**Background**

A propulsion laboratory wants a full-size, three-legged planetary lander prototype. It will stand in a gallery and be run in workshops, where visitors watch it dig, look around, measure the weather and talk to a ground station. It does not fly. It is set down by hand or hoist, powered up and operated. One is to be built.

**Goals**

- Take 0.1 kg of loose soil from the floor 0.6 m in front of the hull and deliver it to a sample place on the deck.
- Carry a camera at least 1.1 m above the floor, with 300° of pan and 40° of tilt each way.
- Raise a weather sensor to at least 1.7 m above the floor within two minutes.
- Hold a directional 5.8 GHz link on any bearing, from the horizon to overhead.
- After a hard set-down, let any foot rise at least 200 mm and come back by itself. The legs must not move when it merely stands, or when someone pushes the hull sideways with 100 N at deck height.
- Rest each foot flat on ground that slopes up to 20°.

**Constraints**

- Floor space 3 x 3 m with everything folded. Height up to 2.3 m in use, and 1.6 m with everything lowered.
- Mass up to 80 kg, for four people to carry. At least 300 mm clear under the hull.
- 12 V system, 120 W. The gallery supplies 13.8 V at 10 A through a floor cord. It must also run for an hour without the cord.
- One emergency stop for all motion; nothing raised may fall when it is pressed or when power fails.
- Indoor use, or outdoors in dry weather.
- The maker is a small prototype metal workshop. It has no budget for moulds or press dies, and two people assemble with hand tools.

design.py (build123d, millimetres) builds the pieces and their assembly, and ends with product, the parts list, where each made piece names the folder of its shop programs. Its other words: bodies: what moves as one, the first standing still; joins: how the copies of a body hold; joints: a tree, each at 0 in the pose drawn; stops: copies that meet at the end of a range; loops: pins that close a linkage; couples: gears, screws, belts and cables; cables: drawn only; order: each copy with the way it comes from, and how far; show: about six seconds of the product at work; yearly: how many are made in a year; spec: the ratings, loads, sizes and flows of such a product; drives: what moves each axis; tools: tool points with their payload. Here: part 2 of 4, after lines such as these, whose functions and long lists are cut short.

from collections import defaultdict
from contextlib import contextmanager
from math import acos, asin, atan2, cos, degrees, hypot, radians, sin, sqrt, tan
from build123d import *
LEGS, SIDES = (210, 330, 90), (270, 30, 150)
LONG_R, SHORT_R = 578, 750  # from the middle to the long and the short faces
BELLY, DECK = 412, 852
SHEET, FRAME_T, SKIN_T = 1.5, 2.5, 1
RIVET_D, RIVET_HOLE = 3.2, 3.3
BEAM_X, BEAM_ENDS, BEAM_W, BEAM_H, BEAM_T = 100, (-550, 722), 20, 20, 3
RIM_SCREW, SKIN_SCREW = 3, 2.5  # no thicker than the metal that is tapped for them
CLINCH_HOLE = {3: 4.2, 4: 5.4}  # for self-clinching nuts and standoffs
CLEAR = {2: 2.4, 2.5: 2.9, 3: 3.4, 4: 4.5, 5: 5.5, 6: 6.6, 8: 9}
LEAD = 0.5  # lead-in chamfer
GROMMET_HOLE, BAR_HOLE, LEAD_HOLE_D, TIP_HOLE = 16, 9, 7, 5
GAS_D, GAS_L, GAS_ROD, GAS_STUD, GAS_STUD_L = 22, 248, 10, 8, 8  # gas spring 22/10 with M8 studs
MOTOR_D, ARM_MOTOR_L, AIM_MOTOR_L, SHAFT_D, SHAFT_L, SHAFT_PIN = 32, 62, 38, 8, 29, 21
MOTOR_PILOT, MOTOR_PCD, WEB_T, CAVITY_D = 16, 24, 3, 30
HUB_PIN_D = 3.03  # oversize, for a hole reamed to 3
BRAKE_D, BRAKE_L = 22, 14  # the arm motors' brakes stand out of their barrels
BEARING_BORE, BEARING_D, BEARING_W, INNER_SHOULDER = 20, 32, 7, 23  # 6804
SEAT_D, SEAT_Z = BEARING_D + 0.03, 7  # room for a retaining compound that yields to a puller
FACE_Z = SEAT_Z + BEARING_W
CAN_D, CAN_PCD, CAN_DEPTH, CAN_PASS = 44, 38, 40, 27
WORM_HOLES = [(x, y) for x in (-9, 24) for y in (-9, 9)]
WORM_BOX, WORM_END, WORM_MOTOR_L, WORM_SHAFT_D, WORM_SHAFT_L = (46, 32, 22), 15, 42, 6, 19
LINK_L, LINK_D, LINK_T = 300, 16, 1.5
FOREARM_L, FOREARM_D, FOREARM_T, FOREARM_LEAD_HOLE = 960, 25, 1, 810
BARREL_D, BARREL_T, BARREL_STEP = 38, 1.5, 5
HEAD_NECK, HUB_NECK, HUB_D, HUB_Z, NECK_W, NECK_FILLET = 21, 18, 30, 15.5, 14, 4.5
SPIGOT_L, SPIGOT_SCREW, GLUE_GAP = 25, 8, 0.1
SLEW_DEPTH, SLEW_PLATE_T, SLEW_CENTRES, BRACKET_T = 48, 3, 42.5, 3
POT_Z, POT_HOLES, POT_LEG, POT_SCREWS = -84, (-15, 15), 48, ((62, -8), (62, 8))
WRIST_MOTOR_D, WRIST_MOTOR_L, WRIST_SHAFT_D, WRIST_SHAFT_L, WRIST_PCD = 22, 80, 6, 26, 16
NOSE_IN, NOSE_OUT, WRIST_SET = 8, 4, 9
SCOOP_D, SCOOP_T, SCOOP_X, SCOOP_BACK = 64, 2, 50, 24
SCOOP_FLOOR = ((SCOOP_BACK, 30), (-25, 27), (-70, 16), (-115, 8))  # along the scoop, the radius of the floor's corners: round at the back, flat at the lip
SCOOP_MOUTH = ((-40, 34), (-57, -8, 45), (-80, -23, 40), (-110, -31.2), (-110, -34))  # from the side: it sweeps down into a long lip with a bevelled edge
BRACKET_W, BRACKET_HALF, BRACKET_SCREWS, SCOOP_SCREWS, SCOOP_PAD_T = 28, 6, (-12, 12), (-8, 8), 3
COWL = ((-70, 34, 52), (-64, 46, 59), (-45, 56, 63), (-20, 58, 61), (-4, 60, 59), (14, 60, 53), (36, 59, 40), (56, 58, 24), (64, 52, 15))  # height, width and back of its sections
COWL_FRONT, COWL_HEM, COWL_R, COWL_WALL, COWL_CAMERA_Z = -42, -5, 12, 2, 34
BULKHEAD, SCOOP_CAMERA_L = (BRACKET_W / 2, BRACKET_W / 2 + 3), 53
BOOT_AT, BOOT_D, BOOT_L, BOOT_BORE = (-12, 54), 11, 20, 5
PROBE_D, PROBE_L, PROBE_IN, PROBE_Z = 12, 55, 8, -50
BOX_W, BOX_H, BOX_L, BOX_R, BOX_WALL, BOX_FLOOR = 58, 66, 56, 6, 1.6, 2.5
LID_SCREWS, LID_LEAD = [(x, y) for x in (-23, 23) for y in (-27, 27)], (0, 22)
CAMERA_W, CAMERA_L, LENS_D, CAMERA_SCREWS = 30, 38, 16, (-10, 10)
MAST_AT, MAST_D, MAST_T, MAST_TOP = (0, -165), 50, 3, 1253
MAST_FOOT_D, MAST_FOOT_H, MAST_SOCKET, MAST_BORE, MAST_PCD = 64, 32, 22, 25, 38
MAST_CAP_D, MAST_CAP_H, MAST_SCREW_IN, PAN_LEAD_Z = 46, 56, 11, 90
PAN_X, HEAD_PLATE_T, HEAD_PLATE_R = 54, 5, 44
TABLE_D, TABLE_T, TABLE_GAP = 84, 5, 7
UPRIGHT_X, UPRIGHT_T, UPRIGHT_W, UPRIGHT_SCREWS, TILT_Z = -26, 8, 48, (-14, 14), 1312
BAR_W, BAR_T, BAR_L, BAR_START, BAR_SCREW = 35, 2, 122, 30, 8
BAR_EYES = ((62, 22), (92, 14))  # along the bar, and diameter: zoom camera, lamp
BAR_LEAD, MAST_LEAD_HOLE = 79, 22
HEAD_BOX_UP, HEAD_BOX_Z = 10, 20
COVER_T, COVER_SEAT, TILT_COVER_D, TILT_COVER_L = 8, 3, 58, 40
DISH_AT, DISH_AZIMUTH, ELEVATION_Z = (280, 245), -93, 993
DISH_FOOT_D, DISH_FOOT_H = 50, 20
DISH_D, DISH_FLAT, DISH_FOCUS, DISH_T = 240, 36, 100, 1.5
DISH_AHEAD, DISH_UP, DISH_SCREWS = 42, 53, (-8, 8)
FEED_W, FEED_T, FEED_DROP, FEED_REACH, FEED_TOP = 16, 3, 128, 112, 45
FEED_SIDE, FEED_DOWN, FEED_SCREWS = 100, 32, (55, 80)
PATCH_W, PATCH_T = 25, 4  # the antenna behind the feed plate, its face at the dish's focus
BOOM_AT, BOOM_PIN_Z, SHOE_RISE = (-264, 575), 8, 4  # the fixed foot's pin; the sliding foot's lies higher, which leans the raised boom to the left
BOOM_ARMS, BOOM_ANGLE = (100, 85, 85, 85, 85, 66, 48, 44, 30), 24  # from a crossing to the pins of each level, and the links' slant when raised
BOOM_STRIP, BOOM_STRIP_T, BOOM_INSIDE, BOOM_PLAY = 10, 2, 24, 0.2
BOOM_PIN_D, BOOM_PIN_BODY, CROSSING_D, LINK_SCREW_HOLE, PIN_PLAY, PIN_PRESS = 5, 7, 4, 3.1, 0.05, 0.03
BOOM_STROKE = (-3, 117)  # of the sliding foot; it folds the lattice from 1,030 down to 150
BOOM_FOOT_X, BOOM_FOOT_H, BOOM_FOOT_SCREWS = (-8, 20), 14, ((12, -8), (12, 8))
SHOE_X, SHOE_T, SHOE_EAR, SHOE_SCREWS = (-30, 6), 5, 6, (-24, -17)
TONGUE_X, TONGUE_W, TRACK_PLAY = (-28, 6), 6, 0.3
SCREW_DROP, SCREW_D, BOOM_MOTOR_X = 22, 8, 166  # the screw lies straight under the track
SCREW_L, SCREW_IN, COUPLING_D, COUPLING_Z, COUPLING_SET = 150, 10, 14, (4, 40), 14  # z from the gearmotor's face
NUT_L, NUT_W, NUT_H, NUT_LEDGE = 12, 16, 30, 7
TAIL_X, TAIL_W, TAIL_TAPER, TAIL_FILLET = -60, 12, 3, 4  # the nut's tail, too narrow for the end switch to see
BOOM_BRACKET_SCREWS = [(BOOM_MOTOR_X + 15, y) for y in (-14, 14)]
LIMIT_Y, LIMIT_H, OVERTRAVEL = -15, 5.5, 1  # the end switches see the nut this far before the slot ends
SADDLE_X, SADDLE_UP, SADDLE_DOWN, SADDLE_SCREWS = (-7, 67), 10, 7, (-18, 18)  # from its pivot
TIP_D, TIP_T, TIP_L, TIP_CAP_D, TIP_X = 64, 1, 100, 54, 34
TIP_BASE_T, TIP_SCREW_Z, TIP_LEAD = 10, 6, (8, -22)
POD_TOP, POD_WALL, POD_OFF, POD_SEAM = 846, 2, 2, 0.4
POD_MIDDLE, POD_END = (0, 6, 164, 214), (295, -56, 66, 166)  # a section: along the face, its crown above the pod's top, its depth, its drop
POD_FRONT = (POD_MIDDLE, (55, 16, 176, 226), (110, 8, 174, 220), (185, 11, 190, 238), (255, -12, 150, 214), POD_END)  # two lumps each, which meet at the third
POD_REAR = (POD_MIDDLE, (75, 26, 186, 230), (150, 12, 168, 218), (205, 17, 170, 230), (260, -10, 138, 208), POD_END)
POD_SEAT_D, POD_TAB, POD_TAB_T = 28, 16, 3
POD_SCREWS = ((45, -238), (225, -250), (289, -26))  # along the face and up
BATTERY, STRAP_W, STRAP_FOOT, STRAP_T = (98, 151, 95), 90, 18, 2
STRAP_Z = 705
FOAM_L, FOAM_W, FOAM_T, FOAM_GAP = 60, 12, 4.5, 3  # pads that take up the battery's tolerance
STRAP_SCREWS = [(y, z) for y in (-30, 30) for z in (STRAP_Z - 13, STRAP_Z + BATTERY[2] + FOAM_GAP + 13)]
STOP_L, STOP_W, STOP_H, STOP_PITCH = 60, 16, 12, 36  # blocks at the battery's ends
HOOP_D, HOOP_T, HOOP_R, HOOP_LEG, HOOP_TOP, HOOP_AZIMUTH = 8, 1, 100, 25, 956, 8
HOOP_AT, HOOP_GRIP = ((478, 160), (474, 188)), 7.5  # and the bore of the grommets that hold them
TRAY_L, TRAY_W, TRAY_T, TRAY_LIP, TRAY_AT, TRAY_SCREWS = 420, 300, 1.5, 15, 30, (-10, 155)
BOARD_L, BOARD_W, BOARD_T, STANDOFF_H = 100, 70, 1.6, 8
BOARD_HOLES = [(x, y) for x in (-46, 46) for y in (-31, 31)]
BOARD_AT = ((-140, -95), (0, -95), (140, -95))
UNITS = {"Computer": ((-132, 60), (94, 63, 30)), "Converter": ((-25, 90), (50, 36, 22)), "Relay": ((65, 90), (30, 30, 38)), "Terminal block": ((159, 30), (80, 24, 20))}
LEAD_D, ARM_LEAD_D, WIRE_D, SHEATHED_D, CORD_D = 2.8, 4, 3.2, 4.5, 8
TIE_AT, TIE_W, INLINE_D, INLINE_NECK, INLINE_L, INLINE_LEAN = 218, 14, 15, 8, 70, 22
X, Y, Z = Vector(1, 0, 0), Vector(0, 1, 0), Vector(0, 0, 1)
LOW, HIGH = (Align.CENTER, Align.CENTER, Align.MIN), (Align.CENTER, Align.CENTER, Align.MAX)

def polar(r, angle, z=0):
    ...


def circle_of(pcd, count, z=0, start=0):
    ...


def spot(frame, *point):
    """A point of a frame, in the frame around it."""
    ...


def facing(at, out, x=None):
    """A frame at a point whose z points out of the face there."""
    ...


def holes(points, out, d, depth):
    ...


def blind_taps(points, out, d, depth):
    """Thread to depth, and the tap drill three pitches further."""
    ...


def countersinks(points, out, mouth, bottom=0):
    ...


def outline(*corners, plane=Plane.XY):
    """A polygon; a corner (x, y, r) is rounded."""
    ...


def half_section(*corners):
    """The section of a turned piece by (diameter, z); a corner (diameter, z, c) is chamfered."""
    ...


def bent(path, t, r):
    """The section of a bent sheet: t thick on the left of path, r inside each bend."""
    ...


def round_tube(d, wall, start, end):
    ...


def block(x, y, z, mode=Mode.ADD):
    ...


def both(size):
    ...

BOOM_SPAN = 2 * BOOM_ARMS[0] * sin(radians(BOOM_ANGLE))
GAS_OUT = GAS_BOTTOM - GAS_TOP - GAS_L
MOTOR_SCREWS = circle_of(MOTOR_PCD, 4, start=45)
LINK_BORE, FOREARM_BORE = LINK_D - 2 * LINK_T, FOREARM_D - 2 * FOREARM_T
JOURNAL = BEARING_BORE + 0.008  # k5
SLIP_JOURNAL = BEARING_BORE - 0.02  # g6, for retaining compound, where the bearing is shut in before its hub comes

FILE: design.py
# ---------------------------------------------------------------- Arm joints: z along the axis from the motor's face, x along the link

def lollipop(d, width, neck, z):
    """A disc with a neck toward +x."""
    with BuildSketch() as sketch:
        Circle(d / 2)
        Rectangle(neck, width, align=(Align.MIN, Align.CENTER))
        fillet([v for v in sketch.vertices() if 0 < v.X < neck - 0.1 and abs(abs(v.Y) - width / 2) < 0.01], NECK_FILLET)
    return Pos(0, 0, z) * sketch.sketch


def spigot(d, start, z):
    """Goes into a tube, where it is bonded and held by a cross screw."""
    revolve(facing((0, 0, z), X, Y) * half_section((0, start), (d - GLUE_GAP, start), (d - GLUE_GAP, start + SPIGOT_L, LEAD), (0, start + SPIGOT_L)), Axis((0, 0, z), X))
    holes([(start + SPIGOT_SCREW, d / 2, z)], Y, 3, d)


def motor_seat(mouth):
    """The gearmotor's room from z = mouth, its web, and the seat of the output bearing."""
    revolve(half_section((0, mouth), (MOTOR_D + 0.4, mouth), (MOTOR_D + 0.4, 0), (MOTOR_PILOT + 0.1, 0), (MOTOR_PILOT + 0.1, WEB_T), (CAVITY_D, WEB_T), (CAVITY_D, SEAT_Z), (SEAT_D, SEAT_Z), (SEAT_D, FACE_Z), (0, FACE_Z)), mode=Mode.SUBTRACT)
    countersinks([(0, 0, FACE_Z)], Z, SEAT_D + 2 * LEAD, SEAT_D - 1)
    holes(MOTOR_SCREWS, -Z, CLEAR[3], WEB_T)


def journal(top, d=JOURNAL):
    """Sits in the bearing, up to its shoulder, and takes the motor's shaft."""
    revolve(half_section((0, SEAT_Z), (d, SEAT_Z, LEAD), (d, FACE_Z), (INNER_SHOULDER, FACE_Z), (INNER_SHOULDER, top), (0, top)))


def shaft_bore(top):
    holes([(0, 0, SEAT_Z)], -Z, SHAFT_D, top - SEAT_Z)
    countersinks([(0, 0, SEAT_Z)], -Z, SHAFT_D + 2 * LEAD)


def make_joint_head():
    with BuildPart() as part:
        extrude(lollipop(BARREL_D, NECK_W, HEAD_NECK, 0), FACE_Z, dir=Z)
        revolve(half_section((0, -BARREL_STEP), (BARREL_D - 2 * BARREL_T - GLUE_GAP, -BARREL_STEP, 0.3), (BARREL_D - 2 * BARREL_T - GLUE_GAP, 0), (0, 0)))
        spigot(LINK_BORE, HEAD_NECK, FACE_Z / 2)
        motor_seat(-BARREL_STEP)
    return part.part


def make_barrel(length=ARM_MOTOR_L):
    with BuildPart() as part:
        round_tube(BARREL_D, BARREL_T, -length, 0)
    return part.part


def make_dish_barrel():
    return make_barrel(AIM_MOTOR_L)


def hub(width, bore):
    with BuildPart() as part:
        extrude(lollipop(HUB_D, width, HUB_NECK, HUB_Z), width, dir=Z)
        journal(HUB_Z)
        spigot(bore, HUB_NECK, HUB_Z + width / 2)
        shaft_bore(HUB_Z + width)
        holes([(0, HUB_D / 2, SHAFT_PIN)], Y, 3, HUB_D)
    return part.part


def make_shoulder_hub():
    return hub(NECK_W, LINK_BORE)


def make_elbow_hub():
    return hub(FOREARM_D, FOREARM_BORE)


def make_link_tube():
    with BuildPart() as part:
        round_tube(LINK_D, LINK_T, HUB_NECK, LINK_L - HEAD_NECK)
        holes([(0, LINK_D / 2, z) for z in (HUB_NECK + SPIGOT_SCREW, LINK_L - HEAD_NECK - SPIGOT_SCREW)], Y, CLEAR[3], LINK_D / 2)
    return part.part


def make_forearm_tube():
    with BuildPart() as part:
        round_tube(FOREARM_D, FOREARM_T, HUB_NECK, FOREARM_L)
        holes([(0, FOREARM_D / 2, HUB_NECK + SPIGOT_SCREW)], Y, CLEAR[3], FOREARM_D / 2)
        holes([(0, FOREARM_D / 2, FOREARM_L - NOSE_IN / 2)], Y, CLEAR[2.5], FOREARM_D)
        holes([(0, -FOREARM_D / 2, FOREARM_LEAD_HOLE)], -Y, LEAD_HOLE_D, FOREARM_D / 2)
    return part.part


def make_wrist_nose():
    with BuildPart() as part:
        revolve(half_section((10.1, -NOSE_IN), (FOREARM_BORE - GLUE_GAP, -NOSE_IN, LEAD), (FOREARM_BORE - GLUE_GAP, 0), (FOREARM_D, 0), (FOREARM_D, NOSE_OUT, 1), (10.1, NOSE_OUT)))
        holes(circle_of(WRIST_PCD, 2, NOSE_OUT), Z, CLEAR[2], NOSE_IN + NOSE_OUT)
        holes(circle_of(WRIST_PCD, 2, NOSE_OUT), Z, 4.2, NOSE_OUT)
        holes([(0, FOREARM_D / 2, -NOSE_IN / 2)], Y, 2.5, FOREARM_D)
    return part.part


# ---------------------------------------------------------------- Scoop: x along the forearm from its nose, the mouth toward -y

SCOOP_Z = -BRACKET_HALF - SCOOP_D / 2
COWL_SCREWS = [Vector(SCOOP_X + x, BULKHEAD[1], 0) for x in BRACKET_SCREWS]
COWL_CAMERA_SCREWS = [Vector(SCOOP_X + x, BULKHEAD[1], COWL_CAMERA_Z) for x in CAMERA_SCREWS]
BOOT = facing((SCOOP_X - COWL[-2][1] / 2, *BOOT_AT), -X, Y)


def make_wrist_bracket():
    with BuildPart() as part:
        extrude(outline((1, -BRACKET_HALF), (8, -BRACKET_HALF, 8), (SCOOP_X - 26, -22), (SCOOP_X + 18, -22), (SCOOP_X + 18, BRACKET_HALF), (1, BRACKET_HALF), plane=Plane.XZ), BRACKET_W / 2, both=True)
        holes([(SCOOP_X, BRACKET_W / 2, SCOOP_Z)], Y, SCOOP_D, BRACKET_W)
        block((1, SCOOP_X + 18), both(BRACKET_W), (-30, -18), Mode.SUBTRACT)
        holes([(1, 0, 0)], -X, WRIST_SHAFT_D, 16)
        countersinks([(1, 0, 0)], -X, WRIST_SHAFT_D + 2 * LEAD)
        holes([(WRIST_SET, 0, BRACKET_HALF)], Z, 3, BRACKET_HALF)
        blind_taps([(p.X, BRACKET_W / 2, p.Z) for p in COWL_SCREWS], Y, 3, 9)
        holes([(SCOOP_X, y, BRACKET_HALF) for y in SCOOP_SCREWS], Z, CLEAR[3], 2 * BRACKET_HALF + 2)
    return part.part


def scoop_section(y, corner, wall):
    """A round roof over a floor with rounded corners, so far inside the skin."""
    r = SCOOP_D / 2 - wall
    with BuildSketch() as sketch:
        with BuildLine():
            FilletPolyline((-r, 0), (-r, -r), (r, -r), (r, 0), radius=corner - wall)
            ThreePointArc((r, 0), (0, r), (-r, 0))
        make_face()
    return Plane.XZ.offset(-y) * sketch.sketch


def make_scoop():
    """Along y, closed at the back, where the thermometer comes through."""
    pad = SCOOP_D / 2 - SCOOP_PAD_T
    with BuildPart() as bowl:
        loft([scoop_section(y, corner, SCOOP_T) for y, corner in SCOOP_FLOOR])
        block(both(100), (SCOOP_BACK - SCOOP_T, 100), both(100), Mode.SUBTRACT)
        block(both(100), (-BRACKET_W / 2, 100), (pad, 100), Mode.SUBTRACT)
    with BuildPart() as part:
        loft([scoop_section(y, corner, 0) for y, corner in SCOOP_FLOOR])
        add(bowl.part, mode=Mode.SUBTRACT)
        extrude(outline(*SCOOP_MOUTH, (100, SCOOP_MOUTH[-1][1]), (100, SCOOP_MOUTH[0][1]), plane=Plane.YZ), SCOOP_D, both=True, mode=Mode.INTERSECT)
        holes([(0, y, pad) for y in SCOOP_SCREWS], -Z, CLEAR[3], 2 * SCOOP_PAD_T)
        holes([(0, SCOOP_BACK, PROBE_Z - SCOOP_Z)], Y, PROBE_D + 0.8, SCOOP_T)
    return part.part


def cowl_sections(wall):
    """Level sections of the wrist cowl, so far inside its skin."""
    for k, (z, width, rear) in enumerate(COWL):
        front, rear = COWL_FRONT + wall, rear - 1.4 * wall
        with BuildSketch() as sketch:
            RectangleRounded(width - 2 * wall, rear - front, COWL_R - wall)
        yield Pos(SCOOP_X, (front + rear) / 2, z + wall * ((k == 0) - (k == len(COWL) - 1))) * sketch.sketch


def make_wrist_cowl():
    """Lies over the scoop and runs down behind it. A bulkhead carries the camera and is screwed to the wrist bracket."""
    wide, probe, screws = (0, 2 * SCOOP_X), facing((SCOOP_X, 0, PROBE_Z), Y), COWL_SCREWS + COWL_CAMERA_SCREWS
    with BuildPart() as room:
        loft(list(cowl_sections(COWL_WALL)))
        block(wide, BULKHEAD, (-100, 100), Mode.SUBTRACT)
        with Locations(probe):
            Cylinder(PROBE_D / 2 + COWL_WALL, 100, align=LOW, mode=Mode.SUBTRACT)
    with BuildPart() as part:
        loft(list(cowl_sections(0)))
        with Locations(BOOT * Pos(0, 0, -3)):
            Cylinder(BOOT_D / 2, BOOT_L + 3, align=LOW)
        add(room.part, mode=Mode.SUBTRACT)
        block(wide, (-100, SCOOP_BACK + 1.5), (-100, COWL_HEM), Mode.SUBTRACT)
        block((0, SCOOP_X), (-BRACKET_W / 2 - 0.5, BRACKET_W / 2), (COWL_HEM, BRACKET_HALF + 0.5), Mode.SUBTRACT)
        holes([(SCOOP_X, COWL_FRONT - 1, COWL_CAMERA_Z)], -Y, LENS_D + 2, COWL_WALL + 2)
        holes([(SCOOP_X, 100, PROBE_Z)], Y, PROBE_D + 0.3, 100)
        holes([spot(BOOT, 0, 0, BOOT_L)], -X, BOOT_BORE, BOOT_L + 6)
        holes(screws, Y, CLEAR[3], BULKHEAD[1] - BRACKET_W / 2)
        holes(screws, -Y, 7, 60)  # for the screws and their key
    return part.part


def make_head_camera_housing():
    """Open at z = 0 for its lid; the lens looks along +z, and y is up."""
    inside = BAR_W - 2 * BAR_T - 0.4
    with BuildPart() as part:
        with BuildSketch():
            RectangleRounded(BOX_W, BOX_H, BOX_R)
        extrude(amount=BOX_L)
        fillet(part.faces().sort_by(Axis.Z)[-1].edges(), BOX_R - 2)
        with BuildSketch():
            with Locations((0, (BOX_FLOOR - BOX_WALL) / 2)):
                RectangleRounded(BOX_W - 2 * BOX_WALL, BOX_H - BOX_WALL - BOX_FLOOR, BOX_R - BOX_WALL)
        extrude(amount=BOX_L - 2.5, mode=Mode.SUBTRACT)
        with Locations(*[(x * 1.04, y * 1.04) for x, y in LID_SCREWS]):
            Cylinder(4.8, 12, align=LOW)
        holes(LID_SCREWS, -Z, 2.3, 10)
        holes([(0, 0, BOX_L)], Z, LENS_D + 1, 3)
        with Locations(facing((-BOX_W / 2, -HEAD_BOX_UP, HEAD_BOX_Z), -X, Y)):
            Box(inside, inside, 2 * BAR_SCREW, align=LOW)
        holes([(-BOX_W / 2 - BAR_SCREW, inside / 2 - HEAD_BOX_UP, HEAD_BOX_Z)], Y, 2.3, inside)
    return part.part


def make_camera_lid():
    with BuildPart() as part:
        with BuildSketch():
            RectangleRounded(BOX_W, BOX_H, BOX_R)
        extrude(amount=-SKIN_T)
        holes(LID_SCREWS, Z, 3.2, SKIN_T)
        holes([(x, 0) for x in CAMERA_SCREWS], Z, CLEAR[3], SKIN_T)
        holes([LID_LEAD], Z, LEAD_HOLE_D, SKIN_T)
    return part.part


# ---------------------------------------------------------------- Camera mast

MAST_TUBE_Z = (MAST_FOOT_H - MAST_SOCKET, MAST_TOP - MAST_CAP_H - DECK)
MAST_SCREW_ANGLES = (90, 210, 330)
CAP_SCREWS = circle_of(MAST_PCD - 2, 4, start=45)
PAN_SET = FACE_Z + HEAD_PLATE_T + TABLE_GAP / 2
TABLE_Z = FACE_Z + HEAD_PLATE_T + TABLE_GAP
TILT_H = TILT_Z - MAST_TOP + FACE_Z - TABLE_Z - TABLE_T
TILT_SET = FACE_Z + UPRIGHT_T + 4


def make_mast_foot():
    floor = MAST_TUBE_Z[0]
    with BuildPart() as part:
        revolve(half_section((MAST_BORE, 0, LEAD), (MAST_FOOT_D, 0), (MAST_FOOT_D, floor, 1), (MAST_FOOT_D - 6, floor), (MAST_FOOT_D - 6, MAST_FOOT_H, 1), (MAST_D + 0.2, MAST_FOOT_H, LEAD), (MAST_D + 0.2, floor), (MAST_BORE, floor, LEAD)))
        holes(circle_of(MAST_PCD, 4, start=45), -Z, 5, floor)
        for a in MAST_SCREW_ANGLES:
            holes([polar(MAST_FOOT_D / 2 - 3, a, floor + MAST_SCREW_IN)], polar(1, a), CLEAR[3], 6)
    return part.part


def make_mast_tube():
    with BuildPart() as part:
        round_tube(MAST_D, MAST_T, *MAST_TUBE_Z)
        for a in MAST_SCREW_ANGLES:
            holes([polar(MAST_D / 2, a, MAST_TUBE_Z[0] + MAST_SCREW_IN)], polar(1, a), 3, 4)
            holes([polar(MAST_D / 2, a, MAST_TUBE_Z[1] - MAST_SCREW_IN)], polar(1, a), CLEAR[3], 4)
        holes([(MAST_D / 2, 0, PAN_LEAD_Z)], X, LEAD_HOLE_D, 5)
    return part.part


def make_mast_cap():
    inside = MAST_D - 2 * MAST_T - 2 * GLUE_GAP
    with BuildPart() as part:
        revolve(half_section((MAST_BORE, -MAST_SOCKET, LEAD), (inside, -MAST_SOCKET, LEAD), (inside, 0), (MAST_D, 0), (MAST_D, 10, 1.5), (MAST_CAP_D, 10), (MAST_CAP_D, MAST_CAP_H, LEAD), (MAST_BORE, MAST_CAP_H, LEAD)))
        blind_taps([p + Z * MAST_CAP_H for p in CAP_SCREWS], Z, 4, 9)
        for a in MAST_SCREW_ANGLES:
            holes([polar(inside / 2, a, -MAST_SCREW_IN)], polar(1, a), 3, 12)
        holes([(0, MAST_CAP_D / 2, MAST_LEAD_HOLE)], Y, 14, MAST_CAP_D / 2)
    return part.part


def make_head_plate():
    with BuildPart() as part:
        with BuildSketch():
            with BuildLine():
                a = degrees(acos((MAST_D / 2 - HEAD_PLATE_R) / PAN_X))
                small, large = [polar(MAST_D / 2, s * a) for s in (1, -1)], [polar(HEAD_PLATE_R, s * a) + X * PAN_X for s in (1, -1)]
                ThreePointArc(small[0], (-MAST_D / 2, 0), small[1])
                ThreePointArc(large[0], (PAN_X + HEAD_PLATE_R, 0), large[1])
                Line(small[0], large[0])
                Line(small[1], large[1])
            make_face()
        extrude(amount=HEAD_PLATE_T)
        holes([(PAN_X, 0)], -Z, CAN_PASS, HEAD_PLATE_T)
        holes(CAP_SCREWS, -Z, CLEAR[4], HEAD_PLATE_T)
        holes([p + X * PAN_X for p in circle_of(CAN_PCD, 3)], -Z, CLEAR[3], HEAD_PLATE_T)
    return part.part


def make_motor_can():
    with BuildPart() as part:
        revolve(half_section((0, -CAN_DEPTH), (CAN_D, -CAN_DEPTH, LEAD), (CAN_D, FACE_Z, LEAD), (0, FACE_Z)))
        motor_seat(-CAN_DEPTH)
        blind_taps(circle_of(CAN_PCD, 3, FACE_Z), Z, 3, 7)
        blind_taps(circle_of(CAN_PCD, 3, -CAN_DEPTH), -Z, 3, 8)
    return part.part


def motor_cover(d, skirt):
    """Closes a motor can; z from the can's open end."""
    with BuildPart() as part:
        with Locations((0, 0, -COVER_T)):
            Cylinder(d / 2, COVER_T + skirt, align=LOW)
        fillet(part.edges().sort_by(Axis.Z)[0], 16 if skirt else 3)
        if skirt:
            holes([(0, 0, skirt)], Z, CAN_D + 0.6, skirt)
        holes([(0, 0, 0)], Z, 8, COVER_T)
        holes(circle_of(CAN_PCD, 3), Z, CLEAR[3], COVER_T)
        holes(circle_of(CAN_PCD, 3, -COVER_SEAT), Z, 6.4 if skirt else 9, COVER_T)
    return part.part


def make_pan_cover():
    return motor_cover(CAN_D + 2, 0)


def make_tilt_cover():
    return motor_cover(TILT_COVER_D, TILT_COVER_L)


def make_turntable():
    with BuildPart() as part:
        journal(TABLE_Z, SLIP_JOURNAL)
        revolve(half_section((0, TABLE_Z), (TABLE_D, TABLE_Z, LEAD), (TABLE_D, TABLE_Z + TABLE_T, LEAD), (0, TABLE_Z + TABLE_T)))
        shaft_bore(TABLE_Z + TABLE_T)
        holes([(INNER_SHOULDER / 2, 0, PAN_SET)], X, 4, INNER_SHOULDER / 2)
        holes([(UPRIGHT_X + UPRIGHT_T / 2, y, TABLE_Z) for y in UPRIGHT_SCREWS], -Z, CLEAR[4], TABLE_T)
    return part.part


def make_upright():
    """About the tilt axis, with x up."""
    with BuildPart() as part:
        with BuildSketch():
            Circle(UPRIGHT_W / 2)
            Rectangle(TILT_H, UPRIGHT_W, align=(Align.MAX, Align.CENTER))
        extrude(amount=UPRIGHT_T)
        holes([(0, 0)], -Z, CAN_PASS, UPRIGHT_T)
        holes(circle_of(CAN_PCD, 3), -Z, CLEAR[3], UPRIGHT_T)
        blind_taps([(-TILT_H, y, UPRIGHT_T / 2) for y in UPRIGHT_SCREWS], -X, 4, 9)
    return part.part


def make_tilt_hub():
    inside, end = BAR_W - 2 * BAR_T - 2 * GLUE_GAP, BAR_START + 2 * BAR_SCREW
    with BuildPart() as part:
        journal(BAR_START, SLIP_JOURNAL)
        revolve(half_section((0, BAR_START), (inside, BAR_START), (inside, end, LEAD), (0, end)))
        shaft_bore(end)
        holes([(INNER_SHOULDER / 2, 0, TILT_SET)], X, 4, INNER_SHOULDER / 2)
        holes([(inside / 2, 0, BAR_START + BAR_SCREW)], X, 4, inside)
    return part.part


def make_camera_bar():
    """Square tube along z, with x up and its eyes toward +y."""
    with BuildPart() as part:
        block(both(BAR_W), both(BAR_W), (0, BAR_L))
        block(both(BAR_W - 2 * BAR_T), both(BAR_W - 2 * BAR_T), (0, BAR_L), Mode.SUBTRACT)
        holes([(BAR_W / 2, 0, BAR_SCREW)], X, CLEAR[4], BAR_W)
        holes([(BAR_W / 2, 0, BAR_L - BAR_SCREW)], X, 3.2, BAR_W)
        for z, d in BAR_EYES:
            holes([(0, BAR_W / 2, z)], Y, d + 0.2, BAR_T)
            holes([(0, -BAR_W / 2, z)], -Y, CLEAR[3], BAR_T)
        holes([(-BAR_W / 2, 0, BAR_LEAD)], -X, BAR_HOLE, BAR_T)
    return part.part


# ---------------------------------------------------------------- Dish

AZIMUTH_Z = DECK + DISH_FOOT_H + CAN_DEPTH
TURRET_TOP = ELEVATION_Z - HEAD_NECK - AZIMUTH_Z
FEED_PATH = [(0, 20), (0, -FEED_DROP), (FEED_REACH, -FEED_DROP), (FEED_REACH, -FEED_TOP)]


def make_dish_foot():
    with BuildPart() as part:
        revolve(half_section((20, 0, LEAD), (DISH_FOOT_D, 0), (DISH_FOOT_D, 8, 1), (CAN_D, 8), (CAN_D, DISH_FOOT_H, LEAD), (20, DISH_FOOT_H, LEAD)))
        holes(circle_of(CAN_PCD, 3), -Z, CLEAR[3], DISH_FOOT_H)
    return part.part


def make_dish_spindle():
    with BuildPart() as part:
        journal(TURRET_TOP)
        shaft_bore(TURRET_TOP)
        holes([(0, 0, TURRET_TOP)], Z, LINK_BORE, SPIGOT_L + 1)
        countersinks([(0, 0, TURRET_TOP)], Z, LINK_BORE + 2 * LEAD, LINK_BORE - 1)
        holes([(INNER_SHOULDER / 2, 0, SHAFT_PIN)], X, 4, INNER_SHOULDER / 2)
        holes([(INNER_SHOULDER / 2, 0, TURRET_TOP - SPIGOT_SCREW)], X, CLEAR[3], INNER_SHOULDER / 2)
    return part.part


def make_dish_arm():
    """x toward the dish, y up."""
    with BuildPart() as part:
        with BuildSketch(Plane.XY.offset(HUB_Z)):
            Circle(HUB_D / 2)
            add(outline((-9, 9), (9, -9), (DISH_AHEAD, DISH_UP - 22), (DISH_AHEAD, DISH_UP + 18), (DISH_AHEAD - 16, DISH_UP + 18, 4)))
        extrude(amount=NECK_W)
        fillet([e for e in part.edges().filter_by(Axis.Z) if abs(hypot(e.center().X, e.center().Y) - HUB_D / 2) < 0.01 and e.center().X + e.center().Y > 0], NECK_FILLET)
        journal(HUB_Z)
        shaft_bore(HUB_Z + NECK_W)
        holes([(-HUB_D / 2, 0, HUB_Z + NECK_W / 2)], -X, 4, HUB_D / 2)
        blind_taps([(DISH_AHEAD, DISH_UP + y, HUB_Z + NECK_W / 2) for y in DISH_SCREWS], X, 4, 10)
    return part.part


def dish_face(r):
    """The height of the reflector's paraboloid above its flat middle."""
    return (r ** 2 - (DISH_FLAT / 2) ** 2) / (4 * DISH_FOCUS)


def make_dish():
    radii = (DISH_FLAT / 2, (DISH_FLAT + DISH_D) / 4, DISH_D / 2)
    face = [Vector(r, DISH_T + dish_face(r)) for r in radii]
    rear = [Vector(radii[0], 0)] + [p + Vector(p.X, -2 * DISH_FOCUS).normalized() * DISH_T for p in face[1:]]
    with BuildPart() as part:
        with BuildSketch(Plane.XZ):
            with BuildLine():
                Polyline(face[0], (0, DISH_T), (0, 0), rear[0])
                for start, middle, end in (face, rear):
                    Bezier(start, middle * 2 - (start + end) / 2, end)
                Line(face[2], rear[2])
            make_face()
        revolve()
        holes([(0, y) for y in DISH_SCREWS], -Z, CLEAR[4], DISH_T)
    return part.part


def make_feed_arm():
    """x ahead and y up from the middle of the dish's back."""
    with BuildPart() as part:
        extrude(bent(FEED_PATH, FEED_T, FEED_T), FEED_W / 2, both=True)
        holes([(0, y, 0) for y in DISH_SCREWS], -X, CLEAR[4], FEED_T)
        holes([(FEED_REACH, -y, 0) for y in FEED_SCREWS], X, RIVET_HOLE, FEED_T)
    return part.part


def make_feed_plate():
    with BuildPart() as part:
        with BuildSketch():
            RectangleRounded(FEED_SIDE, FEED_SIDE, 1.5, rotation=45)
        extrude(amount=SKIN_T)
        holes([(0, FEED_DOWN - y) for y in FEED_SCREWS], -Z, RIVET_HOLE, SKIN_T)
    return part.part


# ---------------------------------------------------------------- Boom: lazy tongs of twin links, the inner pair of each stage crossing between the outer pair

BOOM_STAGES = list(zip(BOOM_ARMS, BOOM_ARMS[1:]))
INNER_FACE = BOOM_INSIDE / 2 + BOOM_STRIP_T
OUTER_Z = INNER_FACE + BOOM_PLAY
OUTER_FACE = OUTER_Z + BOOM_STRIP_T
SHOE_PIN_Z, SHOE_UNDER = BOOM_PIN_Z + SHOE_RISE, SKIN_T + FRAME_T + TRACK_PLAY
SADDLE_PATH = [(s * (OUTER_FACE + BOOM_PLAY), y) for s, y in ((-1, -SADDLE_DOWN), (-1, SADDLE_UP), (1, SADDLE_UP), (1, -SADDLE_DOWN))]
SADDLE_SLOT = [(BOOM_SPAN + v) * BOOM_ARMS[-1] / BOOM_ARMS[0] for v in BOOM_STROKE]
SADDLE_RISE = SHOE_RISE * BOOM_ARMS[-1] / BOOM_ARMS[0]  # the slot lies so far above the pivot, which keeps the can upright at every height


def boom_link(stage, diameters):
    """Its origin is the crossing, and x points up the boom."""
    lower, upper = BOOM_STAGES[stage]
    with BuildPart() as part:
        with BuildSketch():
            with Locations(((upper - lower) / 2, 0)):
                SlotCenterToCenter(lower + upper, BOOM_STRIP)
        extrude(amount=BOOM_STRIP_T)
        for x, d in zip((-lower, 0, upper), diameters):
            holes([(x, 0)], -Z, d, BOOM_STRIP_T)
    return part.part


def make_inner_link(stage):
    return boom_link(stage, [BOOM_PIN_D] * 3)


def make_outer_link(stage):
    """Screwed to the boom pins; at the foot and at the top it takes a dowel."""
    return boom_link(stage, (BOOM_PIN_D if stage == 0 else LINK_SCREW_HOLE, CROSSING_D, BOOM_PIN_D if stage == len(BOOM_STAGES) - 1 else LINK_SCREW_HOLE))


def stepped_pin(*steps):
    """The section of a pin by (diameter, z) from its middle outward, alike at both ends."""
    half = [corner for (d, z), (next_d, next_z) in zip(steps, steps[1:]) for corner in ((d, z), (next_d, z))] + [(*steps[-1], 0.2), (0, steps[-1][1])]
    return half_section(*half, *[(c[0], -c[1], *c[2:]) for c in half[::-1]])


def make_boom_pin():
    """Joins two stages: the inner links turn on its journals, and the outer ones are screwed to its ends."""
    with BuildPart() as part:
        revolve(stepped_pin((BOOM_PIN_BODY, (BOOM_INSIDE - BOOM_PLAY) / 2), (BOOM_PIN_D - PIN_PLAY, OUTER_Z)))
        for out in (Z, -Z):
            blind_taps([out * OUTER_Z], out, 3, 6)
    return part.part


def make_crossing_pin():
    """Pressed into the inner links; the outer ones turn on its ends."""
    with BuildPart() as part:
        revolve(stepped_pin((BOOM_PIN_BODY, BOOM_INSIDE / 2), (BOOM_PIN_D + PIN_PRESS, INNER_FACE), (CROSSING_D - PIN_PLAY, OUTER_FACE)))
    return part.part


def make_boom_foot():
    with BuildPart() as part:
        block(BOOM_FOOT_X, both(2 * INNER_FACE), (0, BOOM_FOOT_H))
        holes([(0, INNER_FACE, BOOM_PIN_Z)], Y, BOOM_PIN_D + 0.1, 2 * INNER_FACE)
        blind_taps(BOOM_FOOT_SCREWS, -Z, 3, 8)
    return part.part


def make_boom_shoe():
    width = BOOM_INSIDE - 2 * BOOM_PLAY
    with BuildPart() as part:
        block(SHOE_X, both(width), (0, SHOE_T))
        block(both(2 * SHOE_EAR), both(width), (0, SHOE_PIN_Z + SHOE_EAR))
        block(TONGUE_X, both(TONGUE_W), (-SHOE_UNDER, 0))
        holes([(0, width / 2, SHOE_PIN_Z)], Y, BOOM_PIN_D + 0.1, width)
        holes([(x, 0, SHOE_T) for x in SHOE_SCREWS], Z, 3, SHOE_T + SHOE_UNDER)
    return part.part


def make_can_saddle():
    """A channel along z, over the top stage: it turns on one pin, and the other runs in its slot."""
    with BuildPart() as part:
        extrude(Pos(0, 0, SADDLE_X[0]) * bent(SADDLE_PATH, SHEET, SHEET), SADDLE_X[1] - SADDLE_X[0], dir=Z)
        with BuildSketch(Plane.ZY):
            Circle(BOOM_PIN_D / 2 + 0.1)
            with Locations((sum(SADDLE_SLOT) / 2, SADDLE_RISE)):
                SlotCenterToCenter(round(SADDLE_SLOT[1] - SADDLE_SLOT[0]) + 1, BOOM_PIN_D + 0.2)
        extrude(amount=BOOM_INSIDE, both=True, mode=Mode.SUBTRACT)
        holes([(0, SADDLE_UP, TIP_X + x) for x in (0, *SADDLE_SCREWS)], -Y, CLEAR[3], SHEET)
    return part.part


NUT_AXIS = TRACK_PLAY - SCREW_DROP


def make_boom_nut():
    """Its tail bears under the deck, and keeps the shoe from cocking in its track."""
    side = [(NUT_L / 2, NUT_W / 2), (TONGUE_X[0], NUT_W / 2), (TONGUE_X[0] - TAIL_TAPER, TAIL_W / 2, TAIL_FILLET), (TAIL_X, TAIL_W / 2)]
    with BuildPart() as part:
        extrude(outline(*side, *[(c[0], -c[1], *c[2:]) for c in side[::-1]]), NUT_LEDGE, dir=-Z)
        block(both(NUT_L), both(NUT_W), (-NUT_H, 0))
        holes([(x, 0) for x in SHOE_SCREWS], Z, CLEAR[3], NUT_LEDGE)
        holes([(NUT_L / 2, 0, NUT_AXIS)], X, SCREW_D, NUT_L)
    return part.part

def make_screw_coupling():
    """Joins the gearmotor's shaft to the threaded rod, and bears on the thrust washer."""
    low, high = COUPLING_Z
    with BuildPart() as part:
        revolve(half_section((WORM_SHAFT_D, low, LEAD), (COUPLING_D, low, LEAD), (COUPLING_D, high, LEAD), (0, high), (0, WORM_SHAFT_L), (WORM_SHAFT_D, WORM_SHAFT_L)))
        holes([(COUPLING_D / 2, 0, COUPLING_SET)], X, 3, COUPLING_D / 2)
        blind_taps([(0, 0, high)], Z, SCREW_D, SCREW_IN + 2)
    return part.part


BOOM_BRACKET_PATH = [(BOOM_MOTOR_X + 26, 0), (BOOM_MOTOR_X - BRACKET_T, 0), (BOOM_MOTOR_X - BRACKET_T, -SCREW_DROP - 17)]
BOOM_BRACKET_Z = (-32, 22)


def make_boom_bracket():
    """x along the driven track, y up from the deck frame's underside."""
    with BuildPart() as part:
        extrude(Pos(0, 0, BOOM_BRACKET_Z[0]) * bent(BOOM_BRACKET_PATH, BRACKET_T, BRACKET_T), BOOM_BRACKET_Z[1] - BOOM_BRACKET_Z[0], dir=Z)
        holes([(x, 0, -y) for x, y in BOOM_BRACKET_SCREWS], Y, 3, BRACKET_T)
        holes([(BOOM_MOTOR_X, -SCREW_DROP, 0)], X, 9, BRACKET_T)
        holes([(BOOM_MOTOR_X, y - SCREW_DROP, -x) for x, y in WORM_HOLES], X, CLEAR[3], BRACKET_T)
    return part.part


TIP_BORE = TIP_D - 2 * TIP_T - 2 * GLUE_GAP


def make_can_base():
    with BuildPart() as part:
        revolve(half_section((0, 0), (TIP_D, 0), (TIP_D, 2), (TIP_BORE, 2), (TIP_BORE, TIP_BASE_T, LEAD), (TIP_BORE - 7, TIP_BASE_T), (TIP_BORE - 7, 3), (0, 3)))
        holes([(TIP_BORE / 2, 0, TIP_SCREW_Z)], X, 2.5, TIP_BORE)
        holes([(x, 0) for x in SADDLE_SCREWS], -Z, 3, 3)
        holes([(0, 0)], -Z, CLEAR[3], 3)
        holes([TIP_LEAD], -Z, TIP_HOLE, 3)
    return part.part


def make_can_tube():
    with BuildPart() as part:
        round_tube(TIP_D, TIP_T, 0, TIP_L)
        holes([(TIP_D / 2, 0, TIP_SCREW_Z - 2)], X, CLEAR[2.5], TIP_D)
    return part.part


def make_can_cap():
    with BuildPart() as part:
        revolve(half_section((TIP_BORE - 14, -6), (TIP_BORE, -6, LEAD), (TIP_BORE, 0), (TIP_D, 0), (TIP_D, 2), (TIP_CAP_D, 2), (TIP_CAP_D, 13, 2), (0, 13), (0, 10), (TIP_BORE - 14, 10)))
        holes(circle_of(30, 6, 13), Z, 5, 3)  # air for the sensor
    return part.part


# ---------------------------------------------------------------- Pod and tray

POD = Rot(0, 0, SIDES[1]) * facing((LONG_R, 0, POD_TOP), -Y, X)  # x out of the face, y up
HOOPS = [Pos(*at, HOOP_TOP - HOOP_R) * Rot(0, 0, HOOP_AZIMUTH) for at in HOOP_AT]
POD_GROMMETS = [Vector(p.X, p.Y, POD_TOP) for hoop in HOOPS for p in [spot(hoop, 2 * HOOP_R, 0)]]
STRAP_OUT, STRAP_TOP = BATTERY[0] + FOAM_GAP + STRAP_T, BATTERY[2] + FOAM_GAP + STRAP_T
STRAP_PATH = [(STRAP_T, -STRAP_FOOT - STRAP_T), (STRAP_T, -STRAP_T), (STRAP_OUT, -STRAP_T), (STRAP_OUT, STRAP_TOP), (STRAP_T, STRAP_TOP), (STRAP_T, STRAP_TOP + STRAP_FOOT)]
TRAY_PATH = [(-TRAY_W / 2, TRAY_LIP), (-TRAY_W / 2, 0), (TRAY_W / 2, 0), (TRAY_W / 2, TRAY_LIP)]
UNIT_EARS = {name: [(at[0] + s * (size[0] / 2 + 5), at[1]) for s in (-1, 1)] for name, (at, size) in UNITS.items()}
EAR_POINTS = [point for ears in UNIT_EARS.values() for point in ears]
STANDOFF_POINTS = [(at[0] + x, at[1] + y) for at in BOARD_AT for x, y in BOARD_HOLES]


def pod_section(along, crown, depth, drop, wall):
    """So far inside the pod's skin; it leans out from the hull, and is fullest above its middle."""
    top, low, out = crown - wall, wall - drop, depth - wall
    fullest, start, end = (out, 0.6 * top + 0.4 * low), (-4, min(crown - 8, -4) - wall), (-4, low + 6)
    with BuildSketch() as sketch:
        with BuildLine():
            for level, rim in ((top, start), (low, end)):
                Bezier(rim, (0.2 * out, level), (0.4 * out, level))
                Bezier((0.4 * out, level), (0.75 * out, level), (out, 0.6 * level + 0.4 * fullest[1]), fullest)
            Line(start, end)
        make_face()
    return Pos(0, 0, along) * sketch.sketch


def pod_body(sections, way, wall):
    """The pod's solid, or the room in it, with a flat seat where the hoops come down."""
    length, seats = POD_END[0], [spot(POD.inverse(), p) - Y * wall for p in POD_GROMMETS]
    with BuildPart() as part:
        for lump in (sections[:3], sections[2:]):
            loft([pod_section(way * along, *sizes, wall * (1 + 3 * (along / length) ** 10)) for along, *sizes in lump])
        if wall:
            block(both(600), both(600), sorted((way * (length - wall), way * 600)), Mode.SUBTRACT)
        if way > 0:
            for grow, side, mode in ((POD_WALL - wall, -1, Mode.ADD), (wall, 1, Mode.SUBTRACT)):
                with BuildSketch(Plane((seats[0] + seats[1]) / 2, x_dir=seats[1] - seats[0], z_dir=Y)):
                    SlotCenterToCenter((seats[1] - seats[0]).length, POD_SEAT_D + 2 * grow)
                extrude(amount=40 * side, mode=mode)
    return part.part


def pod_shell(sections, way):
    """Half of the pod, from its middle toward +z or -z. It stands off the rivets on three tabs."""
    screws = [(0, up, way * along) for along, up in POD_SCREWS]
    with BuildPart() as part:
        add(pod_body(sections, way, 0))
        block((-10, POD_OFF), both(600), both(700), Mode.SUBTRACT)
        for x, y, z in screws:
            block((0, POD_TAB_T), sorted((y + POD_TAB / 2 * (1 if y > -100 else -1), -100)), (z - POD_TAB / 2, z + POD_TAB / 2))
        add(pod_body(sections, way, POD_WALL), mode=Mode.SUBTRACT)
        block(both(600), both(600), both(POD_SEAM), Mode.SUBTRACT)
        holes(screws, -X, CLEAR[3] + 0.4, POD_TAB_T)
        if way > 0:
            holes([spot(POD.inverse(), p) for p in POD_GROMMETS], Y, GROMMET_HOLE, POD_WALL)
    return part.part


def make_front_pod_shell():
    return pod_shell(POD_FRONT, 1)


def make_rear_pod_shell():
    return pod_shell(POD_REAR, -1)


def make_battery_strap():
    with BuildPart() as part:
        extrude(bent(STRAP_PATH, STRAP_T, STRAP_T), STRAP_W / 2, both=True)
        holes([(0, z - STRAP_Z, y) for y, z in STRAP_SCREWS], -X, CLEAR[4], STRAP_T)
    return part.part


def make_battery_stop():
    with BuildPart() as part:
        block(both(STOP_L), (0, STOP_W), (0, STOP_H))
        holes([(x, STOP_W / 2, 0) for x in both(STOP_PITCH)], -Z, 4, STOP_H)
    return part.part


def make_hoop():
    """A conduit for one battery lead."""
    with BuildPart() as part:
        with BuildLine(Plane.XZ) as way:
            Line((0, -HOOP_LEG), (0, 0))
            ThreePointArc((0, 0), (HOOP_R, HOOP_R), (2 * HOOP_R, 0))
            Line((2 * HOOP_R, 0), (2 * HOOP_R, -HOOP_LEG))
        with BuildSketch(Plane.XY.offset(-HOOP_LEG)):
            Circle(HOOP_D / 2)
            Circle(HOOP_D / 2 - HOOP_T, mode=Mode.SUBTRACT)
        sweep(path=way.line)
    return part.part


def make_tray():
    """Bent about z; y is up, x across the hull's length."""
    with BuildPart() as part:
        extrude(bent(TRAY_PATH, TRAY_T, TRAY_T), TRAY_L / 2, both=True)
        holes([(y - TRAY_AT, 0, x) for x in (-BEAM_X, BEAM_X) for y in TRAY_SCREWS], -Y, CLEAR[RIM_SCREW], TRAY_T)
        holes([(y, 0, x) for x, y in STANDOFF_POINTS + EAR_POINTS], -Y, CLINCH_HOLE[3], TRAY_T)
    return part.part


def make_drive_board():
    with BuildPart() as part:
        Box(BOARD_L, BOARD_W, BOARD_T, align=LOW)
        holes(BOARD_HOLES, -Z, 3.2, BOARD_T)
    return part.part


# ---------------------------------------------------------------- Bought parts

def hex_socket(af, z, depth):
    with BuildSketch() as sketch:
        RegularPolygon(af / 2, 6, major_radius=False)
    extrude(Pos(0, 0, z) * sketch.sketch, depth, dir=-Z, mode=Mode.SUBTRACT)


def button_screw(d, length):
    head, high, key = {2.5: (4.7, 1.4, 1.5), 3: (5.7, 1.65, 2), 4: (7.6, 2.2, 2.5), 5: (9.5, 2.75, 3), 6: (10.5, 3.3, 4), 8: (14, 4.4, 5)}[d]
    with BuildPart() as part:
        revolve(half_section((0, -length), (d, -length, d / 10), (d, 0), (head, 0), (head, 0.15 * high), (0.85 * head, 0.5 * high), (0.5 * head, high), (0, high)))
        hex_socket(key, high, 0.6 * high)
    return part.part


def cap_screw(d, length):
    head, key = {2: (3.8, 1.5), 3: (5.5, 2.5), 5: (8.5, 4), 6: (10, 5)}[d]
    with BuildPart() as part:
        revolve(half_section((0, -length), (d, -length, d / 10), (d, 0), (head, 0), (head, d, d / 10), (0, d)))
        hex_socket(key, d, 0.55 * d)
    return part.part


def sunk_screw(d, length):
    with BuildPart() as part:
        revolve(half_section((0, -length), (d, -length, d / 10), (d, -0.62 * d), (2.24 * d, 0), (0, 0)))
        hex_socket(0.625 * d, 0, 0.44 * d)
    return part.part


def set_screw(d, length):
    with BuildPart() as part:
        revolve(half_section((0, -length), (d, -length, 0.12 * d), (d, 0), (0, 0)))
        hex_socket(d / 2, 0, d / 2)
    return part.part


def tapping_screw(d, length):
    with BuildPart() as part:
        revolve(half_section((0, -length), (0.6, -length), (d, 0.8 * d - length), (d, 0), (5.5, 0), (5.5, 2.4, 1), (0, 2.4)))
    return part.part


def nut(d, af, high, collar=0):
    with BuildPart() as part:
        with BuildSketch():
            RegularPolygon(af / 2, 6, major_radius=False)
        extrude(amount=high)
        if collar:
            Cylinder(0.45 * af, high + collar, align=LOW)
        holes([(0, 0)], -Z, d, high + collar)
    return part.part


def rivet(d, grip):
    """As set: a pan head, and a tail that is bucked flat."""
    head, crown, tail, high = 1.75 * d, d, 1.5 * d, 0.5 * d
    with BuildPart() as part:
        revolve(half_section((0, high), (crown, high), (head, 0), (d, 0), (d, -grip), (tail, -grip), (tail, -grip - high), (0, -grip - high)))
    return part.part


def dowel(d, length):
    with BuildPart() as part:
        revolve(half_section((0, 0), (d, 0, d / 10), (d, length, d / 10), (0, length)))
    return part.part


def threaded_rod(d, length):
    with BuildPart() as part:
        revolve(half_section((0, -length), (d, -length, d / 10), (d, 0, d / 10), (0, 0)))
    return part.part


def ring(bore, d, high):
    with BuildPart() as part:
        round_tube(d, (d - bore) / 2, 0, high)
    return part.part


def clinch_nut(d, body, high):
    with BuildPart() as part:
        revolve(half_section((d, -0.9), (CLINCH_HOLE[d], -0.9), (CLINCH_HOLE[d], 0), (body, 0), (body, high), (d, high)))
    return part.part


def gas_spring_body():
    """From the shoulder of its stud, downward."""
    with BuildPart() as part:
        revolve(half_section((0, GAS_STUD_L - 0.5), (GAS_STUD, GAS_STUD_L - 0.5, 0.8), (GAS_STUD, 0), (GAS_D, 0, 1), (GAS_D, -GAS_L, 1), (GAS_ROD + 0.1, -GAS_L), (GAS_ROD + 0.1, -15), (0, -15)))
    return part.part


def gas_spring_rod():
    with BuildPart() as part:
        revolve(half_section((0, -GAS_STUD_L), (GAS_STUD, -GAS_STUD_L, 0.8), (GAS_STUD, 0), (GAS_ROD, 0), (GAS_ROD, GAS_OUT + 30), (0, GAS_OUT + 30)))
    return part.part


def patch_antenna():
    with BuildPart() as part:
        Box(PATCH_W, PATCH_W, PATCH_T, align=LOW)
    return part.part


def foam_pad():
    with BuildPart() as part:
        Box(FOAM_L, FOAM_W, FOAM_T, align=LOW)
    return part.part


def gearmotor(d, length, pilot, shaft, screws, thread, brake=False):
    with BuildPart() as part:
        revolve(half_section((0, -length), (d, -length, 1), (d, 0), (pilot, 0), (pilot, 2.5), (shaft + 0.1, 2.5), (shaft + 0.1, -10), (0, -10)))
        if brake:
            revolve(half_section((0, -length), (0, -length - BRAKE_L), (BRAKE_D, -length - BRAKE_L, 1), (BRAKE_D, -length)))
        holes(screws, Z, thread, 7)
    return part.part


def motor_shaft(d, length, pinned=False):
    """With a cross hole, or with a flat toward +x."""
    with BuildPart() as part:
        revolve(half_section((0, -10), (d - 0.02, -10), (d - 0.02, length, 0.3), (0, length)))
        if pinned:
            holes([(0, d / 2, SHAFT_PIN)], Y, HUB_PIN_D + 0.01, d)
        else:
            block((d / 2 - 0.5, d), both(d), (6, length), Mode.SUBTRACT)
    return part.part


def worm_gearmotor():
    length, width, high = WORM_BOX
    with BuildPart() as part:
        block((-WORM_END, length - WORM_END), both(width), (-high, 0))
        with Locations(facing((length - WORM_END, 0, -high / 2 - 1.5), X)):
            Cylinder(12, WORM_MOTOR_L, align=LOW)
        holes([(0, 0)], Z, WORM_SHAFT_D + 0.1, 10)
        holes(WORM_HOLES, Z, 3, 7)
    return part.part


def potentiometer():
    with BuildPart() as part:
        Cylinder(11, 14, align=HIGH)
        with BuildSketch():
            SlotOverall(38, 8)
        extrude(amount=-2)
        holes([(0, 0)], Z, WORM_SHAFT_D + 0.1, 10)
        holes([(x, 0) for x in POT_HOLES], Z, CLEAR[3], 2)
    return part.part


def camera(length):
    with BuildPart() as part:
        Box(CAMERA_W, CAMERA_W, CAMERA_L, align=LOW)
        Cylinder(LENS_D / 2, length, align=LOW)
        holes([(0, 0, length)], Z, LENS_D - 4, 1)
        holes([(x, 0) for x in CAMERA_SCREWS], -Z, 3, 7)
    return part.part


def barrel_unit(d, length):
    """A round camera, lamp or sensor with one screw in its back."""
    with BuildPart() as part:
        revolve(half_section((3, 0), (d, 0), (d, length, LEAD), (d - 4, length), (d - 4, length - 1), (0, length - 1), (0, 7), (3, 7)))
    return part.part


def eared_unit(size):
    with BuildPart() as part:
        Box(*size, align=LOW)
        Box(size[0] + 20, 12, 2, align=LOW)
        holes([(s * (size[0] / 2 + 5), 0) for s in (-1, 1)], -Z, CLEAR[3], 2)
    return part.part


def limit_switch():
    with BuildPart() as part:
        Box(20, 12, LIMIT_H, align=LOW)
        holes([(0, 0)], -Z, CLEAR[SKIN_SCREW], LIMIT_H)
    return part.part


def grommet(hole, bore, grip):
    lip, flange, barb = hole / 8, 1.3 * hole, hole + min(hole / 8, (hole - bore) / 4)
    with BuildPart() as part:
        revolve(half_section((bore, lip), (flange, lip, lip / 2), (flange, 0), (hole, 0), (hole, -grip), (barb, -grip), (barb, -grip - lip, lip / 2), (bore, -grip - lip)))
    return part.part


def gland():
    with BuildPart() as part:
        revolve(half_section((8, -8), (16, -8), (16, 0), (19, 0), (19, 3.5), (15.2, 3.5), (15.2, 5.5), (21, 5.5), (21, 25, 3), (8, 25)))
    return part.part


def panel_part(thread, head, high, length):
    with BuildPart() as part:
        revolve(half_section((0, -length), (thread - 2, -length), (thread - 2, -14), (thread, -14), (thread, 0), (thread + 6, 0), (thread + 6, 6), (head, 6), (head, high, 3), (0, high)))
    return part.part


def inline_plug():
    with BuildPart() as part:
        revolve(half_section((0, 0), (INLINE_NECK, 0), (INLINE_NECK, INLINE_NECK), (INLINE_D - 2, 0.35 * INLINE_L), (INLINE_D, 0.4 * INLINE_L), (INLINE_D, 0.7 * INLINE_L), (6, INLINE_L), (0, INLINE_L)))
    return part.part


HANGING = facing((0, FOREARM_D, -16), Y - Z * tan(radians(INLINE_LEAN)))


def lead_tie():
    """Round the forearm and its leads, and round the neck of the plug that hangs under them."""
    with BuildPart() as part:
        with BuildSketch():
            for t, mode in ((1.5, Mode.ADD), (0, Mode.SUBTRACT)):
                Circle(FOREARM_D / 2 + t, mode=mode)
                with Locations((0, FOREARM_D / 2 + 0.5)):
                    RectangleRounded(3 * LEAD_D + 2 + 2 * t, LEAD_D + 3 + 2 * t, 1 + t, mode=mode)
        extrude(amount=TIE_W / 2, both=True)
        extrude(outline((16.5, -2), (16.5, -6), (28, -14), (29, -11), plane=Plane.YZ), 2, both=True)
        with Locations(HANGING):
            round_tube(INLINE_NECK + 3, 1.5, 0, INLINE_NECK - 1)
    return part.part


def battery():
    with BuildPart() as part:
        Box(BATTERY[0], BATTERY[2], BATTERY[1], align=(Align.MIN, Align.MIN, Align.CENTER))
        fillet(part.edges().filter_by(Axis.Z), 3)
        for x in (25, 70):
            block((x, x + 6), (BATTERY[2], BATTERY[2] + 6), (62, 63))
    return part.part


# ---------------------------------------------------------------- Places, in the order of assembly

places, bodies, joins, joints, stops, loops = defaultdict(list), defaultdict(list), [], [], [], []
benches, standard = [[]], {}


def towards(frame, way):
    return (frame * Pos(way)).position - frame.position


def put(piece, place, body="frame"):
    places[piece].append(place)
    bodies[body].append(copy := f"{piece}-{len(places[piece])}")
    return copy


def step(copies, way, travel):
    benches[-1].append({"put": list(copies), "from": [round(v, 6) for v in way], "travel": travel})


def fit(piece, place, way=Z, travel=60, body="frame"):
    """One copy, which comes from a way in its own frame."""
    step([copy := put(piece, place, body)], towards(place, way), travel)
    return copy


def fasten(piece, frame, points, out, body="frame", travel=40):
    """Fasteners at points of a frame; out is the way that they come from."""
    step(copies := [put(piece, frame * facing(p, out), body) for p in points], towards(frame, out), travel)
    return copies


@contextmanager
def aside(name, frame, way, travel, then=None):
    """What is put together inside goes on as one; then: the move that leads on outward."""
    benches.append([])
    yield
    steps = benches.pop()
    benches[-1].append({"group": name, "steps": steps})
    if then:
        benches[-1].append({"put": [f"@{name}"], "path": [towards(frame, way) * travel, towards(frame, then)]})
    else:
        step([f"@{name}"], towards(frame, way), travel)


def named(kind, norm):
    def name(size):
        standard[f"{kind} {size}"] = {"bought": f"{norm} {size}"}
        return f"{kind} {size}"
    return name


BUTTON, CAP, SUNK, GRUB = named("Button screw", "ISO7380"), named("Cap screw", "ISO4762"), named("Countersunk screw", "ISO10642"), named("Set screw", "ISO4026")
LOCKNUT, WASHER, DOWEL, RIVET, TAPPING = named("Locknut", "ISO10511"), named("Washer", "ISO7089"), named("Dowel", "ISO2338"), named("Rivet", "RIVET"), named("Tapping screw", "TAPPING")
CLINCH = named("Clinch nut", "CLINCH")
WORLD = Pos()
# The edges of sheets, posts and pads, which are too large to tumble, are broken by hand, 0.3.
# Screws without a locknut, set screws and the tube plugs' studs go in with medium thread locker.


def join(a, others, how):
    joins.extend([a, b, how] for b in ([others] if isinstance(others, str) else others))


def hinge(name, on, moves, frame, span=None, **words):
    joints.append({"name": name, "type": "hinge", "on": on, "moves": moves, "at": frame.position, "axis": towards(frame, Z), **({"range": span} if span else {}), **words})


def press_dowel(piece, frame, at, out, into, body="frame"):
    """A dowel whose outer end lies at a point."""
    length = float(piece.rpartition("x")[2])
    copy = fit(piece, frame * facing(Vector(at) - Vector(out) * length, out), Z, length + 10, body)
    join(copy, into, "press")  # the legs' m6 pins are only a light press in H7: retaining compound keeps them in


def bearing(frame, housing, fixed, moving, way=Z):
    outer, inner = put("Bearing outer ring", frame, fixed), put("Bearing inner ring", frame, moving)
    step([outer, inner], towards(frame, way), 40)
    join(outer, housing, "glue")
    return inner


def motor(kind, frame, output, fixed, moving):
    """A gearmotor, face first against its seat."""
    pair = [put(f"{kind} case", frame, fixed), put(f"{kind} shaft", output, moving)]
    step(pair, towards(frame, -Z), 60)
    return pair


def drive_unit(housing, kind, frame, output, fixed, moving):
    """A joint head or motor can with its gearmotor."""
    seat = fit(housing, frame, body=fixed)
    pair = motor(kind, frame, output, fixed, moving)
    fasten(CAP("M3x8"), frame, [p + Z * WEB_T for p in MOTOR_SCREWS], Z, fixed)
    return seat, pair


def journalled(piece, place, seat, fixed, moving):
    """A hub or spindle: its bearing is pressed on at the bench, and both then go into their seat."""
    with aside(piece.lower(), place, Z, 60):
        copy = fit(piece, place, body=moving)
        join(copy, bearing(place * Pos(0, 0, SEAT_Z), seat, fixed, moving, -Z), "press")
    return copy
